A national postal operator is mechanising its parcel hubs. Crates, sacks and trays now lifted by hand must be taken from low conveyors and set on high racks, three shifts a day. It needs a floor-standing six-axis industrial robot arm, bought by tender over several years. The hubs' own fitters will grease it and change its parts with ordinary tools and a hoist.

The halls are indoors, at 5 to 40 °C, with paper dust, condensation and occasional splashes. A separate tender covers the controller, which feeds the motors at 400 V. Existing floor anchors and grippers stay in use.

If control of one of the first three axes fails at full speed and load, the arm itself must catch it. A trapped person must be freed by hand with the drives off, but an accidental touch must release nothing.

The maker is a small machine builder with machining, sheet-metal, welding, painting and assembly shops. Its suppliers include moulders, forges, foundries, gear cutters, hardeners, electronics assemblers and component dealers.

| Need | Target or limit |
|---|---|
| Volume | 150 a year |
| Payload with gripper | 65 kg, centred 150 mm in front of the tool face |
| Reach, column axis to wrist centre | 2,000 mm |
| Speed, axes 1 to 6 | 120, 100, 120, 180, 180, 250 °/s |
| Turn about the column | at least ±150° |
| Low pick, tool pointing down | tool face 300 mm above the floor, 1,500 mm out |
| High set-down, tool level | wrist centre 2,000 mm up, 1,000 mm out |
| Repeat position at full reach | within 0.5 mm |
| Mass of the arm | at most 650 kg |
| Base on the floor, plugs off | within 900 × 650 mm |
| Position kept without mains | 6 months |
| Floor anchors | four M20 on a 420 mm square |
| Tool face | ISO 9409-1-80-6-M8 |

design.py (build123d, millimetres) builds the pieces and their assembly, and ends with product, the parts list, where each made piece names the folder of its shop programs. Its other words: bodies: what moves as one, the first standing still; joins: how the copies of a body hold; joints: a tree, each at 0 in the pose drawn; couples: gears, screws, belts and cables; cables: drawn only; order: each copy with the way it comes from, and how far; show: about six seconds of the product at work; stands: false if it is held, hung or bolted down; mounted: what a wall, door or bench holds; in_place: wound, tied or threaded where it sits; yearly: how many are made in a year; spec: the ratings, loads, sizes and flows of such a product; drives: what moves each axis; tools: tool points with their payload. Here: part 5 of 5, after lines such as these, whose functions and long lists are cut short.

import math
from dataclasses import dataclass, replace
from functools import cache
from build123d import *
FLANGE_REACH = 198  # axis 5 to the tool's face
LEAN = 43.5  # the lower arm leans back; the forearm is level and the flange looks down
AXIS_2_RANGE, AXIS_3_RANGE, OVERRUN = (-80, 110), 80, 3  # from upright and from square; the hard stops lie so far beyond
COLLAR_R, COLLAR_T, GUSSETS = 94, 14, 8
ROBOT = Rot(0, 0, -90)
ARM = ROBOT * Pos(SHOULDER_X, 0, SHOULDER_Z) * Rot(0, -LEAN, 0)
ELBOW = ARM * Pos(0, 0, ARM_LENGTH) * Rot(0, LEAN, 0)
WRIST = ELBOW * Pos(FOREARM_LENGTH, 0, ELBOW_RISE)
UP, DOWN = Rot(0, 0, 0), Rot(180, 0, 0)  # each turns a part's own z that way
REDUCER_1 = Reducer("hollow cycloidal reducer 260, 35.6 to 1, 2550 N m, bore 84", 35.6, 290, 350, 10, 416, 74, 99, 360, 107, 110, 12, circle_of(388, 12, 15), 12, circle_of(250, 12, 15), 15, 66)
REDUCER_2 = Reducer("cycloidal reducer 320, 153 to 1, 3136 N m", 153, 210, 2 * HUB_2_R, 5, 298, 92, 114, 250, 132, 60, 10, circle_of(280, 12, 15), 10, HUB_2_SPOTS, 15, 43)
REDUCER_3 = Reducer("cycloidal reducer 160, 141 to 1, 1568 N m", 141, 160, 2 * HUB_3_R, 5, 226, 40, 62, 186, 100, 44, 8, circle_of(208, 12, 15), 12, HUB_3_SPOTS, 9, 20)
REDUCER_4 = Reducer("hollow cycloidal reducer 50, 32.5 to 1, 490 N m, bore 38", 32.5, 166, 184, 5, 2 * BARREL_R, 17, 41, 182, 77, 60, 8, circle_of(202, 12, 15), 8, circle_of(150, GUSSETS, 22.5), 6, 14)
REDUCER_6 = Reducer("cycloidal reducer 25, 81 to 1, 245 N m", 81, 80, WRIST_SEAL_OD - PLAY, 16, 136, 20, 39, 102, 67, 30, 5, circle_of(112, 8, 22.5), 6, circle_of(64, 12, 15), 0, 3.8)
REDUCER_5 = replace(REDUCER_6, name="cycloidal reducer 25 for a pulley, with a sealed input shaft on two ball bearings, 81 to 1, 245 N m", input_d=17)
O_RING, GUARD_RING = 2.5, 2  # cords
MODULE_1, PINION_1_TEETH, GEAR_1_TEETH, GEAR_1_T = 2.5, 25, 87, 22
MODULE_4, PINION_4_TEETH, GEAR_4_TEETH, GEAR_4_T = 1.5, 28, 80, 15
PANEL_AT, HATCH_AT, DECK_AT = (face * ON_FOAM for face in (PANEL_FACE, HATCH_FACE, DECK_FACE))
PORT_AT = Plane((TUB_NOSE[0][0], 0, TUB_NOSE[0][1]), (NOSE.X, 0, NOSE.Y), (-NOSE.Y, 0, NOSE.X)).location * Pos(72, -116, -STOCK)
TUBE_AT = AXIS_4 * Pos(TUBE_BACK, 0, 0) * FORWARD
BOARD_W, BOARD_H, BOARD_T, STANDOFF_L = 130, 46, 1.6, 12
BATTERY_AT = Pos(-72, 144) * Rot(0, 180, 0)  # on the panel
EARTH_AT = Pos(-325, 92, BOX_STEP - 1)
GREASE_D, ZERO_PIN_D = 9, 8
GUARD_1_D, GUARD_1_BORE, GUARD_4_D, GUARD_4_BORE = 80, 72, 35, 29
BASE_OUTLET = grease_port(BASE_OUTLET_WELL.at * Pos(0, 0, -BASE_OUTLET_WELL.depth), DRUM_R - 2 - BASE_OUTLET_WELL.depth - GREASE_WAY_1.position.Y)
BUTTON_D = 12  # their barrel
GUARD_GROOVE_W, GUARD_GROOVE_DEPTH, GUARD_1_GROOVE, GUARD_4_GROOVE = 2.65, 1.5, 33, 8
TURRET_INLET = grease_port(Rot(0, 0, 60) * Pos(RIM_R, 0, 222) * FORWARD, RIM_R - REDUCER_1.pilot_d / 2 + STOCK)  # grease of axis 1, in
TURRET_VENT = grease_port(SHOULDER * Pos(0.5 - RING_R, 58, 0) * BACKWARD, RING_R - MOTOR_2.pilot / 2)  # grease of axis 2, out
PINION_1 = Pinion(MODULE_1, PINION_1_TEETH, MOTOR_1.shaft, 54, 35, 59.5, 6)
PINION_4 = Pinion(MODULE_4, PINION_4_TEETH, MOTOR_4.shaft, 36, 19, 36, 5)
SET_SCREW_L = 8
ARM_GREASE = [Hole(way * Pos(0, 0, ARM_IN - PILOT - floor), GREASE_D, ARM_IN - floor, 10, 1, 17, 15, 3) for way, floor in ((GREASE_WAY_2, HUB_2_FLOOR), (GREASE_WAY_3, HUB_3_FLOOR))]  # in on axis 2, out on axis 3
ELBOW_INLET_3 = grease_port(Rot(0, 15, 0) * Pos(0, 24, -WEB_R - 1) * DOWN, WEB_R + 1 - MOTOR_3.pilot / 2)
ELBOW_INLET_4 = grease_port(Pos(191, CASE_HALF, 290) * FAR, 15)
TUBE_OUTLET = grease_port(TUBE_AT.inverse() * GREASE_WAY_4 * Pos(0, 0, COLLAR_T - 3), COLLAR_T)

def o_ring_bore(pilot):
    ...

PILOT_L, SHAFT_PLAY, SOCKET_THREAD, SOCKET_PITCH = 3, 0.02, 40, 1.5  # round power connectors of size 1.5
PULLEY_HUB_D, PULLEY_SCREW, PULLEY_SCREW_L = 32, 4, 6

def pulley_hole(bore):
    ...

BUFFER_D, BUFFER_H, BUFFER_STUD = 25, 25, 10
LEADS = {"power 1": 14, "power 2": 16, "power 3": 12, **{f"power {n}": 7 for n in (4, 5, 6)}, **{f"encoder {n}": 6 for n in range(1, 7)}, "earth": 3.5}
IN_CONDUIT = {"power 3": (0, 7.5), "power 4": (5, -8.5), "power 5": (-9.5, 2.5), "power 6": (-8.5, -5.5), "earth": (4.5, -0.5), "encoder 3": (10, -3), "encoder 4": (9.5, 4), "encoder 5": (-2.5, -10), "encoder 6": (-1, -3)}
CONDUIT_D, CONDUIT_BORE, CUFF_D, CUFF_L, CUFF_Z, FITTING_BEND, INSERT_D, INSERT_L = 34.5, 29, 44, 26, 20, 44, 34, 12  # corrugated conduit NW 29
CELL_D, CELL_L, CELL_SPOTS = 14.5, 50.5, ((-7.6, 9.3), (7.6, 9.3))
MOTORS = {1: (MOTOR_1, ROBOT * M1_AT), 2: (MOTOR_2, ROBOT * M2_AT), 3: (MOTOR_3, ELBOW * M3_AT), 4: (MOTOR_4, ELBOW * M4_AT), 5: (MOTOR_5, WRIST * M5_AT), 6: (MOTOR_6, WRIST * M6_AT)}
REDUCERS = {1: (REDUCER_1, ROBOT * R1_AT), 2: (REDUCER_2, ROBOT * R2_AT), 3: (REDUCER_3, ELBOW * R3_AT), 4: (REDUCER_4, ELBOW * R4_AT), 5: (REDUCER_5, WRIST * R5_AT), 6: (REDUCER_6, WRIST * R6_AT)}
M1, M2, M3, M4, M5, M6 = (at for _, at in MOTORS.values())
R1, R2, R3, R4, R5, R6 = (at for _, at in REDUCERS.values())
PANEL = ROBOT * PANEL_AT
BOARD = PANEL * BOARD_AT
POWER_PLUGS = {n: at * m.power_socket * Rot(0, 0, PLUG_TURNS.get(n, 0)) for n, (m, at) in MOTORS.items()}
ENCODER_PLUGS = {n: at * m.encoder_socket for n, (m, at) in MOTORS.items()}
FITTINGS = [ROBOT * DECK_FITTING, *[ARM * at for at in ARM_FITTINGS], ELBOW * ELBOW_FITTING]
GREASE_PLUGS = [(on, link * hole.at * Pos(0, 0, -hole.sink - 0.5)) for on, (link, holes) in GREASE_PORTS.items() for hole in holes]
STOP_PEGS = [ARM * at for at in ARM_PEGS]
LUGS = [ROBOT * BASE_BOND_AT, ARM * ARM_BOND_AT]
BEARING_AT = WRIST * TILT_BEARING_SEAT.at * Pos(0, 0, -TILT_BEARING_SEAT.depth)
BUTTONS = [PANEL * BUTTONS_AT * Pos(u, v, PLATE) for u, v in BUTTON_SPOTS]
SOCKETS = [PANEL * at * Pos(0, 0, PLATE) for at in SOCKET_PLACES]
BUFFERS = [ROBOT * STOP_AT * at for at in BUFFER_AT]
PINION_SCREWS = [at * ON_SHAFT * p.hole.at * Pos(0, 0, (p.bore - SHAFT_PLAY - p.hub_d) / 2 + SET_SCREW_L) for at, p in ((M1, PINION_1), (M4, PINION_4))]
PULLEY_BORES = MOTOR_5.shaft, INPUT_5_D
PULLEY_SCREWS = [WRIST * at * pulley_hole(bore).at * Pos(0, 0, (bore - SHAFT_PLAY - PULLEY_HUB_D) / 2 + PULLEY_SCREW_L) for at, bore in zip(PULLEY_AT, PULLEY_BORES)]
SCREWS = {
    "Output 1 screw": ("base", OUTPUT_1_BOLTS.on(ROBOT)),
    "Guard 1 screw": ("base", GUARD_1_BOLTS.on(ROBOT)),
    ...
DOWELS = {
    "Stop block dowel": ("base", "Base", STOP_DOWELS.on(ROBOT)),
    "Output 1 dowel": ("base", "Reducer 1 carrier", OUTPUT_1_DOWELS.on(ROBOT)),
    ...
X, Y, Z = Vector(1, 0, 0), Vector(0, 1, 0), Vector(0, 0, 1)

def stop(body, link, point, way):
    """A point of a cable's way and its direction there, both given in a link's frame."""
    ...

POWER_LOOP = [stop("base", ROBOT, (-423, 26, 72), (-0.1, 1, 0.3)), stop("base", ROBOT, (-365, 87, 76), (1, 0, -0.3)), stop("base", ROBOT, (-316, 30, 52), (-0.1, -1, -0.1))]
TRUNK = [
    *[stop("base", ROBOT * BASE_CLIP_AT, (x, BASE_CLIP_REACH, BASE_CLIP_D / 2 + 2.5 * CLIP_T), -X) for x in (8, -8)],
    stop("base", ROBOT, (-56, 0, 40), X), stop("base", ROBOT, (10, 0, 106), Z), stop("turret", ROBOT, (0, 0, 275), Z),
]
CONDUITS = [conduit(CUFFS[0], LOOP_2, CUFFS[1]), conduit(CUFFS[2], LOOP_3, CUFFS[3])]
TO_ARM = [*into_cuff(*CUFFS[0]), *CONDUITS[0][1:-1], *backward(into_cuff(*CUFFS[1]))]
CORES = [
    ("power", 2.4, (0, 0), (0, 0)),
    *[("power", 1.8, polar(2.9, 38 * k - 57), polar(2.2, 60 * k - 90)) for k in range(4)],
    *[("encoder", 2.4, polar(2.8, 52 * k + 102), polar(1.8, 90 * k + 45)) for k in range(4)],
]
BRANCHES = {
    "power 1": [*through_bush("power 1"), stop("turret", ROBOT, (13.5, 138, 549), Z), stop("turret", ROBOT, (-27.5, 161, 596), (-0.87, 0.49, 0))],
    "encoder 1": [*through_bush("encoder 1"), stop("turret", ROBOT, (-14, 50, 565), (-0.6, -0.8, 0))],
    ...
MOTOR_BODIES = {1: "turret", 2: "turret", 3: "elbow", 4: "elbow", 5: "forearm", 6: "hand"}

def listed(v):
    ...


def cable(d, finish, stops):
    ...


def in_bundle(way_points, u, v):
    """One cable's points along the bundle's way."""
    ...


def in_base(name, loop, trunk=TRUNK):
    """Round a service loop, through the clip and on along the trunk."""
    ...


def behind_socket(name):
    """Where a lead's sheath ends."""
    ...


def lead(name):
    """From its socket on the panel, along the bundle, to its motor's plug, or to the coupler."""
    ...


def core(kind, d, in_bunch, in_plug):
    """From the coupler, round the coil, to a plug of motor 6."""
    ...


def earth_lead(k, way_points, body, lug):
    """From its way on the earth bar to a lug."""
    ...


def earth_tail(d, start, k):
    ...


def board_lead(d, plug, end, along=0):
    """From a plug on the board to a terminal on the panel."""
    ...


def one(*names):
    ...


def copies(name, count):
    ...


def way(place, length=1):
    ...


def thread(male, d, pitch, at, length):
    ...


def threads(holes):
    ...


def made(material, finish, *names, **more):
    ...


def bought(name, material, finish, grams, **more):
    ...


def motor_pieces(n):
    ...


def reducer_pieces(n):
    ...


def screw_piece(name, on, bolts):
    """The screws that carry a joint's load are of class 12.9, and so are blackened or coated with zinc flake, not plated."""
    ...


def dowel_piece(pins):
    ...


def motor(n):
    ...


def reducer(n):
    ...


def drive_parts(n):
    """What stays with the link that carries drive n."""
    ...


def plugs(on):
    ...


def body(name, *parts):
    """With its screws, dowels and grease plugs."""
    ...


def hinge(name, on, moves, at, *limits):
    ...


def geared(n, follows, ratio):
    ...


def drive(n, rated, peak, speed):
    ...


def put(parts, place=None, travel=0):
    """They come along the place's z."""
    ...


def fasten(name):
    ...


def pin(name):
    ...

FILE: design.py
def shut(*names):
    """Grease plugs go in, each along its own port."""
    return [put(name, GREASE_PLUGS[int(name.split("-")[-1]) - 1][1], 20) for name in names]


def flush(inlet, outlet):
    """New grease drives the old through a reducer and out. Each port is given as (link, hole); the points lie just behind the plugs."""
    ends = [listed((link * hole.at * Pos(0, 0, -hole.sink - 14)).position) for link, hole in (inlet, outlet)]
    return {"of": "grease", "bar": 0.3, "in": ends[0], "out": ends[1], "bore": 5}


def group(name, *steps):
    return {"group": name, "steps": list(steps)}


def plug_in(n):
    return [put(f"Power plug-{n}" if n < 4 else f"Wrist power plug-{n - 3}", POWER_PLUGS[n], 25 if n < 4 else 10), put(f"Encoder plug-{n}", ENCODER_PLUGS[n], 10)]


def with_o_ring(n):
    return [put(motor(n)), put(f"Motor {n} O-ring", MOTORS[n][1], 80)]


def input_gear(n):
    return [put(f"Reducer {n} input", MOTORS[n][1], 70), fasten(f"Input {n} screw")]


def reducer_with_o_ring(n):
    """The O-rings are held in their grooves with grease."""
    return [put(reducer(n)), put(f"Reducer {n} O-ring", REDUCERS[n][1] * DOWN, 100), put(f"Grease way O-ring-{n}", REDUCERS[n][1], 20), pin(f"Output {n} dowel")]


def fitting(k, copy, screws):
    """Its insert is slit, and is laid round the leads when they are in"""
    return [group(f"fitting {k + 1}", put(copy), put(f"Fitting insert-{k + 1}", FITTINGS[k] * DOWN, 20)), put(f"@fitting {k + 1}", FITTINGS[k], 25), fasten(screws)]


WHITE, BLACK, DARK = "#e6e4e4 paint", "#222324 paint", "#333638 paint"
STEEL = 0.00785  # grams a cubic millimetre
BEARING_NAME = "thin section bearing 80 x 100 x 10, radial, sealed on both sides and greased for life, clearance C3, 61816-2RS, 12.7 kN"
CLIP_NAME = "P-clip DIN 3016-1, 8 x 9, rubber lined, for M4"
COUPLER_NAME = "keyed and latched hybrid coupler: 4 power and 2 brake contacts, 600 V 15 A, and 9 signal contacts in a shielded chamber"
BUTTON_NAME = "brake release push button M12 x 0.75, momentary, 24 V 2 A, with its nut"
BUFFER_NAME = "rubber buffer 25 x 25 with one stud M6 x 10"
BATTERY_NAME = "encoder backup battery, two ER14505 cells of 3.6 V 2.4 Ah in a holder with a pair of leads for each"
FITTING_NAMES = "Straight fitting-1", "Angled fitting-1", "Angled fitting-2", "Straight fitting-2"
SEAL_HOSTS = one("Turret", "Wrist housing", "Seal ring", "Tilting body", "Elbow housing")

product = {
    "name": "Six-axis industrial robot",
    "yearly": 150,
    "pieces": {
        **made("cast iron", BLACK, "Base"),
        **made("ductile iron", WHITE, "Turret", "Lower arm"),
        **made("aluminium A356", WHITE, "Elbow housing", "Motor hood", "Elbow cover", "Forearm tube", "Wrist housing", "Belt cover", "Cable cover", "Tilting body"),
        **made("steel DC01", BLACK, "Bottom cover"),
        **made("steel DC01", WHITE, "Top cover", "Gland plate", "Hatch cover"),
        **made("mild steel S235", BLACK, "Connector panel", "Button guard"),
        **made("structural steel S355", "blackened steel", "Stop block"),
        **made("mild steel S235", WHITE, "Conduit plate"),
        **made("mild steel S235", "zinc steel", "Motor plate"),
        **made("steel C45", "blackened steel", "Guard tube 1", "Guard tube 4", "Trunnion", "Seal ring"),
        **made("alloy steel 42CrMo4", WHITE, "Stop peg", "Shoulder stop peg", "Elbow stop peg"),
        **made("foam", "black rubber", "Panel gasket", "Hatch gasket", "Top cover gasket", "Gland plate gasket"),
        **made("rubber NBR", "black rubber", "Hood gasket", "Elbow cover gasket", "Conduit plate gasket", "Wrist cover gasket"),
        **made("case-hardening steel 16MnCr5", "steel", "Centre gear 1", "Centre gear 4", "Pinion 1", "Pinion 4"),
        **made("aluminium 6061-T6", "aluminium", "Motor adapter"),
        **made("alloy steel 42CrMo4", "blackened steel", "Tool flange"),
        **made("FR4", "green plastic", "Brake release board"),
        **{name: piece for n in MOTORS for name, piece in {**motor_pieces(n), **reducer_pieces(n)}.items()},
        **{name: screw_piece(name, *ring_of_screws) for name, ring_of_screws in SCREWS.items()},
        **{f"Guard {n} O-ring": {"bought": f"ORING {d - 2 * GUARD_GROOVE_DEPTH:g}x{GUARD_RING}"} for n, d in ((1, GUARD_1_D), (4, GUARD_4_D))},
        "Grease way O-ring": {"bought": f"ORING {o_ring_bore(GREASE_D)}x{O_RING}"},
        **{name: dowel_piece(pins) for name, (*_, pins) in DOWELS.items()},
        "Reducer 5 input bearing": bought(REDUCER_5.name, "bearing steel", "ground steel", 65),
        "Reducer 5 input seal": bought(REDUCER_5.name, "rubber FKM", "black rubber", 5),
        "Pinion 1 set screw": {"bought": f"ISO4026 M{PINION_1.set_screw}x{SET_SCREW_L}"},
        "Pinion 4 set screw": {"bought": f"ISO4026 M{PINION_4.set_screw}x{SET_SCREW_L}"},
        "Pulley set screw": {"bought": f"ISO4026 M{PULLEY_SCREW}x{PULLEY_SCREW_L}"},
        "Earth washer": {"bought": "ISO7089 M8"},
        "Standoff": {"bought": f"STANDOFF M3x{STANDOFF_L}"},
        "Motor pulley": bought("short-hub HTD 5M pulley with flanges, 24 teeth, for a 15 mm belt, bore 19 with keyway", "aluminium 6061", "aluminium", 45, threads=threads([pulley_hole(PULLEY_BORES[0])])),
        "Reducer pulley": bought("short-hub HTD 5M pulley without flanges, 30 teeth, for a 15 mm belt, bore 14 with keyway", "aluminium 6061", "aluminium", 85, threads=threads([pulley_hole(PULLEY_BORES[1])])),
        "Belt": bought("timing belt round-tooth 5 mm, 15 wide, endless, 500 long, 100 teeth", "rubber", "black rubber", 25),
        "Trunnion bearing outer ring": bought(BEARING_NAME, "bearing steel", "ground steel", 70),
        "Trunnion bearing inner ring": bought(BEARING_NAME, "bearing steel", "ground steel", 62),
        "Trunnion bearing balls": bought(BEARING_NAME, "steel balls in a brass cage", "brass", 19),
        "Trunnion bearing seal": bought(BEARING_NAME, "rubber NBR", "black rubber", 2),
        "Shaft seal 80": bought("rotary shaft seal 80 x 100 x 10, type A, nbr", "rubber NBR", "black rubber", 62),
        "Shaft seal 35": bought("rotary shaft seal 35 x 52 x 7, type A, nbr", "rubber NBR", "black rubber", 18),
        "Grease plug": bought("taper screw plug DIN906 M10x1, steel, hexagon socket 5", "mild steel S235", "zinc steel", 3.9, threads=[thread(True, 10, 1, UP, 8)]),
        "Deck bush": bought("slit cable bush with a sleeve, for a 45 mm hole in 3 mm sheet, for cables of 16, 14, 6 and 6", "rubber NBR", "black rubber", 30),
        "Straight fitting": bought("straight flanged fitting for corrugated conduit NW 29, with its flange seal, IP66", "PA6", "black plastic", 45),
        "Angled fitting": bought("flanged 90 degree bend for corrugated conduit NW 29, with its flange seal, IP66", "PA6", "black plastic", 70),
        "Fitting insert": bought("slit sealing and strain-relief insert 35.5 x 12, for a bore of 34 and nine cables", "rubber NBR", "black rubber", 8),
        "Stop sleeve": bought("polyurethane buffer bush 56 x 35 x 32, 90 Shore A", "polyurethane rubber", "#dcd8cf rubber", 56),
        "Cable tie": bought("harness tie 4.8 wide, nylon, 220 N", "pa66", "black plastic", 1.2),
        "Base clip": bought("P-clip DIN 3016-1, 36 x 15, rubber lined, for M6", "zinc steel", "zinc steel", 22),
        "Neck insert": bought("slit strain-relief insert 63.5 x 16, for a bore of 62 and cables of 7, 7, 6 and 6", "rubber NBR", "black rubber", 58),
        "Wrist clip": bought(CLIP_NAME, "zinc steel", "zinc steel", 2),
        "Clip lining": bought(CLIP_NAME, "rubber CR", "black rubber", 0.7),
        "Trunnion liner": bought("flanged plastic plain bush 65 x 70 x 30, flange 80 x 2, dry running", "acetal (POM)", "grey plastic", 26),
        "Coupler socket": bought(COUPLER_NAME, "PA6", "black plastic", 14),
        "Coupler plug": bought(COUPLER_NAME, "PA6", "black plastic", 8),
        "Earth bar": bought("earth terminal bar, 10 spring-clamp ways of 0.5 to 10 mm2, 57 A, with two feet for M4", "brass", "brass", 95),
        "Earth lug": bought("crimp ring lug DIN 46234, M6, 4 to 6 mm2", "copper, tinned", "tin", 1.5),
        "Port grommet": bought("cable entry plate 76 x 68 with one membrane nipple", "rubber NBR", "#3a302c rubber", 55),
        "Conduit gland": bought("conduit fitting M25 x 1.5 for 36 mm conduit, nylon, with a blind seal", "PA6", "black plastic", 90, threads=[thread(True, 25, 1.5, UP, 11)]),
        "Conduit bush": bought("conduit entry bush for a 40 mm hole, with a membrane", "rubber NBR", "black rubber", 85),
        "Buffer stud": bought(BUFFER_NAME, "zinc steel", "zinc steel", 9, threads=[thread(True, 6, 1, UP, BUFFER_STUD)]),
        "Buffer rubber": bought(BUFFER_NAME, "rubber NR", "black rubber", 13),
        "Power socket": bought("heavy-duty socket size 24 B, bulkhead with one lever, modular: 6 contacts of 70 A, 3 of 40 A, 20 of 16 A and earth, 500 V", "aluminium", BLACK, 420),
        "Signal socket": bought("heavy-duty socket size 10 B, bulkhead with one lever, 42 signal contacts, 250 V 10 A", "aluminium", BLACK, 190),
        "Brake button": bought(BUTTON_NAME, "stainless steel 304", "stainless steel", 6, threads=[thread(True, BUTTON_D, 0.75, UP, 12)]),
        "Button nut": bought(BUTTON_NAME, "nickel brass", "nickel", 1, threads=[thread(False, BUTTON_D, 0.75, UP, 3)]),
        "Cell holder": bought(BATTERY_NAME, "PP", "black plastic", 12),
        "Backup cell": bought(BATTERY_NAME, "lithium thionyl chloride cell", "green plastic", 18),
        "Power plug": bought("right-angled keyed motor plug M40, size 1.5, 4 power and 2 brake contacts, 600 V 70 A", "aluminium", "#6b574a paint", 220, threads=[thread(False, SOCKET_THREAD, SOCKET_PITCH, Pos(0, 0, 24), 16)]),
        "Wrist power plug": bought("keyed motor plug, 4 power and 2 brake contacts, 600 V 15 A", "PA6", "black plastic", 8),
        "Encoder plug": bought("keyed encoder plug, 9 contacts, shielded", "PA6", "black plastic", 8),
    },
    "bodies": {
        "base": body("base", *one("Base", "Reducer 1 carrier", "Grease way O-ring")),
        "turret": body(
            "turret", *one("Turret", "Top cover", "Top cover gasket", "Gland plate", "Gland plate gasket", "Hatch cover", "Hatch gasket", "Stop peg", "Port grommet", "Conduit gland", "Shaft seal 80"),
            *one("Deck bush", "Cable tie", "Straight fitting", "Fitting insert"), *drive_parts(1), *drive_parts(2),
        ),
        "input 1": body("input 1", *one("Reducer 1 input", "Centre gear 1")),
        "rotor 1": one("Motor 1 rotor", "Pinion 1", "Pinion 1 set screw"),
        "rotor 2": body("rotor 2", *one("Motor 2 rotor", "Reducer 2 input")),
        "lower arm": body(
            "lower arm", *one("Lower arm", "Reducer 2 carrier", "Reducer 3 carrier", "Shoulder stop peg", "Elbow stop peg"), *copies("Stop sleeve", 2), *copies("Angled fitting", 2),
            "Fitting insert-2", "Fitting insert-3", "Grease way O-ring-2", "Grease way O-ring-3", "Earth lug-2",
        ),
        "elbow": body(
            "elbow", *one("Elbow housing", "Motor hood", "Hood gasket", "Elbow cover", "Elbow cover gasket", "Conduit plate", "Conduit plate gasket", "Conduit bush", "Shaft seal 35"),
            "Straight fitting-2", "Fitting insert-4", *drive_parts(3), *drive_parts(4),
        ),
        "rotor 3": body("rotor 3", *one("Motor 3 rotor", "Reducer 3 input")),
        "input 4": body("input 4", *one("Reducer 4 input", "Centre gear 4")),
        "rotor 4": one("Motor 4 rotor", "Pinion 4", "Pinion 4 set screw"),
        "forearm": body(
            "forearm", *one("Forearm tube", "Guard tube 4", "Guard 4 O-ring", "Reducer 4 carrier", "Wrist housing", "Belt cover", "Cable cover", "Trunnion", "Motor plate", "Trunnion bearing inner ring", "Belt"),
            *one("Neck insert", "Coupler socket", "Coupler plug", "Wrist clip", "Clip lining", "Trunnion liner"), *copies("Wrist cover gasket", 2), "Grease way O-ring-4", "Shaft seal 80-2", *drive_parts(5),
        ),
        "input 5": [*one("Reducer 5 input", "Reducer pulley"), "Pulley set screw-2"],
        "rotor 5": one("Motor 5 rotor", "Motor pulley", "Pulley set screw"),
        "hand": body("hand", *one("Tilting body", "Reducer 5 carrier", "Trunnion bearing outer ring", "Trunnion bearing balls", "Motor adapter", "Seal ring"), *copies("Trunnion bearing seal", 2), *copies("Reducer 5 input bearing", 2), "Shaft seal 80-3", "Shaft seal 80-4", "Wrist clip-2", "Clip lining-2", *drive_parts(6)),
        "rotor 6": body("rotor 6", *one("Motor 6 rotor", "Reducer 6 input")),
        "flange": body("flange", *one("Tool flange", "Reducer 6 carrier")),
    },
    "joins": [
        *[[standoff, "Connector panel-1", "press"] for standoff in copies("Standoff", 4)],  # self-clinching: the sheet flows into their groove
        *[[seal, host, "press"] for seal, host in zip(copies("Shaft seal 80", 4) + one("Shaft seal 35"), SEAL_HOSTS)],
        [*one("Deck bush", "Gland plate"), "snap"],
        [*one("Cable tie", "Deck bush"), "tie"],
        *[[insert, host, "press"] for insert, host in zip(copies("Fitting insert", 4), FITTING_NAMES)],
        *[[dowel, f"{host}-1", "press"] for name, (_, host, pins) in DOWELS.items() for dowel in copies(name, len(pins.spots))],
        *[[*one(peg, host), "press"] for peg, host in (("Stop peg", "Turret"), ("Shoulder stop peg", "Lower arm"), ("Elbow stop peg", "Lower arm"))],
        *[[sleeve, peg, "press"] for sleeve, peg in zip(copies("Stop sleeve", 2), one("Shoulder stop peg", "Elbow stop peg"))],
        *[[*one(f"{cover} gasket", cover), "glue"] for cover in ("Top cover", "Gland plate")],
        [*one("Neck insert", "Wrist housing"), "press"],
        [*one("Trunnion liner", "Trunnion"), "press"],
        [*one("Port grommet", "Turret"), "press"],
        [*one("Conduit bush", "Conduit plate"), "press"],
        [*one("Trunnion bearing outer ring", "Tilting body"), "press"],
        *[[f"Wrist power plug-{n - 3}", f"Motor {n} encoder-1", "press"] for n in (4, 5, 6)],  # pushed on until they latch
        *[[f"Encoder plug-{n}", f"Motor {n} encoder-1", "press"] for n in MOTORS],  # pushed on until they latch
    ],
    # The ranges of the six axes are the controller's limits; axes 1, 2 and 3 have buffered hard stops just beyond them
    "joints": [
        hinge("axis 1", "base", "turret", R1 * DOWN, -165, 165),
        hinge("axis 2", "turret", "lower arm", R2 * DOWN, *[LEAN + end for end in AXIS_2_RANGE]),
        hinge("axis 3", "lower arm", "elbow", R3 * DOWN, -AXIS_3_RANGE - LEAN, AXIS_3_RANGE - LEAN),
        hinge("axis 4", "elbow", "forearm", R4, -180, 180),
        hinge("axis 5", "forearm", "hand", R5, -120 - 90, 120 - 90),
        hinge("axis 6", "hand", "flange", R6, -360, 360),
        hinge("input 1", "turret", "input 1", R1),
        hinge("input 4", "elbow", "input 4", R4),
        hinge("input 5", "forearm", "input 5", R5 * DOWN),
        *[hinge(f"rotor {n}", MOTOR_BODIES[n], f"rotor {n}", at) for n, (_, at) in MOTORS.items()],
    ],
    # All six axes are zeroed in the pose as drawn: 1, 5 and 6 by a key in two notches, 2, 3 and 4 by a pin through two holes
    "couples": [
        geared(1, "input 1", REDUCER_1.ratio),
        {"follows": "rotor 1", "drive": "input 1", "ratio": -GEAR_1_TEETH / PINION_1_TEETH, "between": one("Pinion 1", "Centre gear 1")},
        geared(2, "rotor 2", -REDUCER_2.ratio),
        geared(3, "rotor 3", REDUCER_3.ratio),
        geared(4, "input 4", REDUCER_4.ratio),
        {"follows": "rotor 4", "drive": "input 4", "ratio": -GEAR_4_TEETH / PINION_4_TEETH, "between": one("Pinion 4", "Centre gear 4")},
        geared(5, "input 5", -REDUCER_5.ratio),
        {"follows": "rotor 5", "drive": "input 5", "between": one("Motor pulley", "Reducer pulley"), "belt": "Belt-1"},
        geared(6, "rotor 6", REDUCER_6.ratio),
    ],
    "drives": [drive(1, 2550, 6370, 120), drive(2, 3100, 7800, 100), drive(3, 1550, 3900, 120), drive(4, 360, 1050, 180), drive(5, 245, 612, 180), drive(6, 150, 460, 250)],
    "tools": [{"on": "Tool flange-1", "at": listed((WRIST * Pos(0, 0, -FLANGE_REACH)).position), "payload_kg": 65}],
    # The controller stands in a cabinet of its own (380 V, three phases); its stop buttons take the torque off all six drives and drop the brakes.
    # Rails, from the cabinet to the two sockets on the base:
    #   six drives, 400 V: 16, 20, 10, 4.7, 3.3 and 2.5 A rated, three times that at peak - power socket: motors 1 and 2 on its 70 A contacts, 3 on 40 A, the rest on 16 A
    #   brakes, 24 V 6 A, one switched output for each, and one line for the release buttons, dead until a key switch on the cabinet is turned - power socket
    #   encoders, 5 V 0.9 A, and the six thermistor inputs - signal socket
    #   encoder backup, 3.6 V 0.2 mA, from the cells behind the panel
    # Motor n and its brake hang on drive n and brake output n by the cable "power n" (three phases and earth, of 4, 6 and 2.5 mm2 for motors 1 to 3 and 0.75 for 4 to 6, and a brake pair).
    # Each link with cables in it is earthed through the motor that it carries; the base and the lower arm, which carry none, have leads of their own.
    # The socket's earth terminal takes one conductor of 6 mm2, to the earth bar. There these two leads and the six motors' earth cores, led out of their sheaths, have a way each.
    # Encoder n and its motor's thermistor hang on feedback input n by the cable "encoder n", which also carries the backup pair.
    # The board feeds each release button through a fuse and joins it to its brake's line, with a suppressor across the brake. The buttons lie in wells of a guard plate.
    # It joins the cells to the backup pairs through a blocking diode each and a fuse. To change the cells, the panel is unscrewed and drawn out on the service loops.
    "cables": [
        *[lead(name) for name in LEADS if name != "earth"],
        *[cable(CONDUIT_D, "#c9c9c7 plastic", stops) for stops in CONDUITS],
        *[core(*row) for row in CORES],
        earth_tail(4.2, stop("base", SOCKETS[0], (46, -8, -10), -Z), 0),
        *[earth_tail(d, behind_socket(f"power {n}"), k) for n, d, k in ((1, 3.5, 6), (2, 4, 4), (3, 3, 2), (4, 1.8, 5), (5, 1.8, 3), (6, 1.8, 7))],
        earth_lead(1, [*in_base("base earth", POWER_LOOP, TRUNK[:2]), *BRANCHES["base earth"]], "base", LUGS[0]),
        earth_lead(9, [*in_base("earth", POWER_LOOP), *in_bundle(TO_ARM, *IN_CONDUIT["earth"]), *BRANCHES["earth"]], "lower arm", LUGS[1]),
        board_lead(3, "supply", stop("base", SOCKETS[0], (44, 9, -10), Z)),
        board_lead(5, "brakes", stop("base", SOCKETS[0], (-44, 6, -10), Z)),
        board_lead(3, "backup", stop("base", SOCKETS[1], (27, 0, -10), Z)),
        *[board_lead(1.5, f"cell {k + 1}", stop("base", PANEL * BATTERY_AT, (27 * s, y, 13), -Z), s) for k, (y, _) in enumerate(CELL_SPOTS) for s in (-1, 1)],
        *[board_lead(1.5, "buttons", stop("base", at, (x, 0, -23), Z), 4 * k - 10 + x / 2.5) for k, at in enumerate(BUTTONS) for x in (-2.5, 2.5)],
    ],
    "order": [
        put("Base"),
        {"put": one("Base clip"), "path": [way(UP, 5), way(PANEL, 250)]}, fasten("Base clip screw"),  # left slack until the leads are in
        *shut(*plugs("base")), pin("Stop block dowel"), put("Earth washer", ROBOT * EARTH_AT, 20), fasten("Earth screw"),
        group("stop", put("Stop block"), put(one("Buffer stud", "Buffer rubber"), BUFFERS[0], 20), put(["Buffer stud-2", "Buffer rubber-2"], BUFFERS[1], 20)),
        put("@stop", UP, 60), fasten("Stop block screw"),
        # axis 1
        group("reducer 1", *reducer_with_o_ring(1), put("Centre gear 1", UP, 30), fasten("Gear 1 screw")),
        group("turret", put("Turret"), put("Shaft seal 80-1", DOWN, 70), put("@reducer 1", DOWN, 70), fasten("Case 1 screw"), put("Stop peg", DOWN, 40), *shut(*plugs("turret")), pin("Case 2 dowel")),
        put("@turret", UP, 130), fasten("Output 1 screw"),
        group("guard 1", put("Guard tube 1"), put("Guard 1 O-ring", UP, 180)), put("@guard 1", DOWN, 290), fasten("Guard 1 screw"),
        group("gland plate", put("Gland plate"), put("Gland plate gasket", DOWN, 20), put("Deck bush", UP, 20)),
        {"put": ["@gland plate"], "path": [way(UP, 20), way(PANEL, 300)]}, fasten("Gland plate screw"), *fitting(0, FITTING_NAMES[0], "Deck fitting screw"),
        group("motor 1", *with_o_ring(1), put("Pinion 1", M1, 70), put("Pinion 1 set screw", PINION_SCREWS[0], 15)),
        put("@motor 1", UP, 300), fasten("Motor 1 screw"),
        group("top cover", put("Top cover"), put("Top cover gasket", DOWN, 20)), put("@top cover", UP, 120), fasten("Top cover screw"),
        # axis 2
        group("reducer 2", *reducer_with_o_ring(2)),
        put("@reducer 2", R2, 250), fasten("Case 2 screw"),
        group("motor 2", *with_o_ring(2), *input_gear(2)),
        put("@motor 2", M2 * DOWN, 250), fasten("Motor 2 screw"),

        *[group(f"peg {k + 2}", put(peg), put(f"Stop sleeve-{k + 1}", R2, 130)) for k, peg in enumerate(("Shoulder stop peg", "Elbow stop peg"))],
        group(
            "lower arm", put("Lower arm"), put("@peg 2", STOP_PEGS[0], 50), put("@peg 3", STOP_PEGS[1], 50), *fitting(1, FITTING_NAMES[1], "Lower fitting screw"), *fitting(2, FITTING_NAMES[2], "Upper fitting screw"),
            *shut(*plugs("lower arm")), put("Earth lug-2", LUGS[1], 20), fasten("Arm bond screw"),
        ),
        put("@lower arm", R2, 200), fasten("Output 2 screw"),
        # axes 3 and 4, on a bench
        group("reducer 3", *reducer_with_o_ring(3)),
        group("motor 3", *with_o_ring(3), *input_gear(3)),
        group("guard 4", put("Guard tube 4"), put("Guard 4 O-ring", R4 * DOWN, 150)),
        group("reducer 4", *reducer_with_o_ring(4), put("Centre gear 4", R4 * DOWN, 30), fasten("Gear 4 screw"), put("@guard 4", R4, 170), fasten("Guard 4 screw")),
        group("motor 4", *with_o_ring(4), put("Pinion 4", M4, 50), put("Pinion 4 set screw", PINION_SCREWS[1], 15), *plug_in(4)),
        group(
            "elbow", put("Elbow housing"), put("Shaft seal 35", R4, 120), pin("Case 3 dowel"), put("@reducer 3", R3, 150), fasten("Case 3 screw"), put("@motor 3", M3 * DOWN, 150), fasten("Motor 3 screw"),
            put("@reducer 4", R4, 130), fasten("Case 4 screw"), put("@motor 4", M4 * DOWN, 320), fasten("Motor 4 screw"), *shut(*plugs("elbow")), *fitting(3, FITTING_NAMES[3], "Elbow fitting screw"),
        ),
        put("@elbow", R3 * DOWN, 100), fasten("Output 3 screw"),
        # axes 5 and 6, on a bench: their reducers are greased for life, and their faces and the adapter's are sealed with liquid gasket
        group(
            "tilting body", put("Tilting body"), put(one("Trunnion bearing outer ring", "Trunnion bearing inner ring", "Trunnion bearing balls") + copies("Trunnion bearing seal", 2), BEARING_AT, 30),
            put("Shaft seal 80-4", BEARING_AT, 20), pin("Case 6 dowel"),
        ),
        group("reducer 5", put(reducer(5)), put("Reducer pulley", M5, 40), put("Pulley set screw-2", PULLEY_SCREWS[1], 15)),
        group("motor 5", put(motor(5)), put("Motor plate", M5, 50), fasten("Motor 5 screw"), put("Motor pulley", M5, 40), put("Pulley set screw-1", PULLEY_SCREWS[0], 15), *plug_in(5)),
        group("motor 6", put(motor(6)), *input_gear(6), *plug_in(6)),
        group("drive 6", put(reducer(6)), put("Motor adapter", M6 * DOWN, 30), fasten("Adapter screw"), put("@motor 6", M6 * DOWN, 70), fasten("Motor 6 screw")),
        group("seal ring", put("Seal ring"), put("Shaft seal 80-3", R6 * DOWN, 25), pin("Seal ring dowel")),
        group("tool flange", put("Tool flange"), pin("Output 6 dowel")),
        group(
            "forearm", put("Wrist housing"), put("Shaft seal 80-2", M5, 70), pin("Case 5 dowel"), put("@tilting body", R4, 170),
            pin("Output 5 dowel"),  # it wouldn't pass the cheek: it is pressed in now, against an anvil that reaches in through the far bearing
            put("@reducer 5", M5, 90), fasten("Case 5 screw"), fasten("Output 5 screw"),
            put("Trunnion", R5, 40), fasten("Trunnion screw"), put("Trunnion liner", R5, 40), put("@drive 6", R6, 180), put("@seal ring", R6, 30), fasten("Case 6 screw"), put("@tool flange", R6, 20), fasten("Output 6 screw"),
            put("@motor 5", M5, 190), {"put": one("Belt"), "in_place": "wound"},  # hung on the motor's pulley, slid on to the other and tensioned by the plate's slots
            fasten("Motor plate screw"), put(one("Coupler socket", "Coupler plug"), R5, 20), fasten("Coupler screw"),
            put("Neck insert", R4 * DOWN, 30),  # laid round the wrist's four leads, which go on with the forearm
            pin("Neck dowel"), put("Forearm tube", R4 * DOWN, 20), fasten("Neck screw"), *shut(*plugs("forearm")),
        ),
        put("@forearm", R4, 30),
        *[{"put": copies("Output 4 screw", GUSSETS)[k:k + GUSSETS // 2], "path": [way(R4, 100), way(R5, aside)]} for k, aside in ((0, 300), (GUSSETS // 2, -300))],
        # the harness is pulled in and plugged, then the covers go on
        put("Power plug", POWER_PLUGS[1], 25), {"put": one("Encoder plug"), "path": [way(ENCODER_PLUGS[1], 10), way(UP, 80), way(PANEL, 400)]}, *plug_in(2), *plug_in(3), {"put": one("Cable tie"), "in_place": "tied"},
        put("Earth lug", DOWN, 30), fasten("Base bond screw"), put(one("Wrist clip", "Clip lining"), R5, 20), fasten("Wrist clip screw"),
        {"put": ["Wrist clip-2", "Clip lining-2"], "path": [way(R5, 2), way(R4, -12), way(R5, 70)]}, fasten("Hand clip screw"),
        put("Wrist cover gasket-1", M5, 40), put("Belt cover", M5, 40), fasten("Belt cover screw"), put("Wrist cover gasket-2", R5, 30), put("Cable cover", R5, 30), fasten("Cable cover screw"),
        put("Hood gasket", M3 * DOWN, 150), put("Motor hood", M3 * DOWN, 150), fasten("Hood screw"), put("Elbow cover gasket", M4 * DOWN, 120), put("Elbow cover", M4 * DOWN, 120), fasten("Elbow cover screw"),
        put("Conduit plate gasket", R3, 100), put("Conduit plate", R3, 100), fasten("Conduit plate screw"), put("Conduit bush", R3, 100),
        put("Hatch gasket", ROBOT * HATCH_AT, 50), put("Hatch cover", ROBOT * HATCH_AT, 50), fasten("Hatch screw"), put("Port grommet", ROBOT * PORT_AT, 30), put("Conduit gland", R2, 30),
        group(
            "panel", put("Connector panel"), put(copies("Standoff", 4), PANEL, 20), put("Brake release board", BOARD, 20), fasten("Board screw"),
            put(one("Power socket", "Signal socket"), PANEL, 30), fasten("Socket screw"), put(copies("Brake button", 6), PANEL, 30), put(copies("Button nut", 6), BOARD, 30),
            put(one("Cell holder") + copies("Backup cell", 2), BOARD, 30), fasten("Cell holder screw"), put("Earth bar", BOARD, 30), fasten("Earth bar screw"),
            put("Button guard", PANEL, 20), fasten("Button guard screw"),
        ),
        put("Panel gasket", PANEL, 20), put("@panel", PANEL, 40), fasten("Panel screw"), put("Bottom cover", DOWN, 30), fasten("Bottom cover screw"),
    ],
    "show": [
        {"move": {"axis 1": -70, "axis 2": 75, "axis 3": -35, "axis 5": -40, "axis 6": -70}, "seconds": 1.5},
        {"move": {"axis 2": 88, "axis 3": -36, "axis 5": -52}, "seconds": 0.5},
        {"move": {"axis 2": 45, "axis 3": -45, "axis 5": 0}, "seconds": 0.9},
        {"move": {"axis 1": 100, "axis 2": 55, "axis 3": -75, "axis 4": 90, "axis 5": -60, "axis 6": 180}, "seconds": 1.8},
        {"move": {"axis 1": 0, "axis 2": 0, "axis 3": 0, "axis 4": 0, "axis 5": 0, "axis 6": 0}, "seconds": 1.4},
    ],
    "stands": False,
    "mounted": one("Base"),
    "spec": {
        "grams": 520000,
        "volts": 400,
        "flows": [
            flush((ROBOT, TURRET_INLET), (ROBOT, BASE_OUTLET)), flush((ARM, ARM_GREASE[0]), (ROBOT, TURRET_VENT)),
            flush((ELBOW, ELBOW_INLET_3), (ARM, ARM_GREASE[1])), flush((ELBOW, ELBOW_INLET_4), (ELBOW * TUBE_AT, TUBE_OUTLET)),
        ],
    },
}
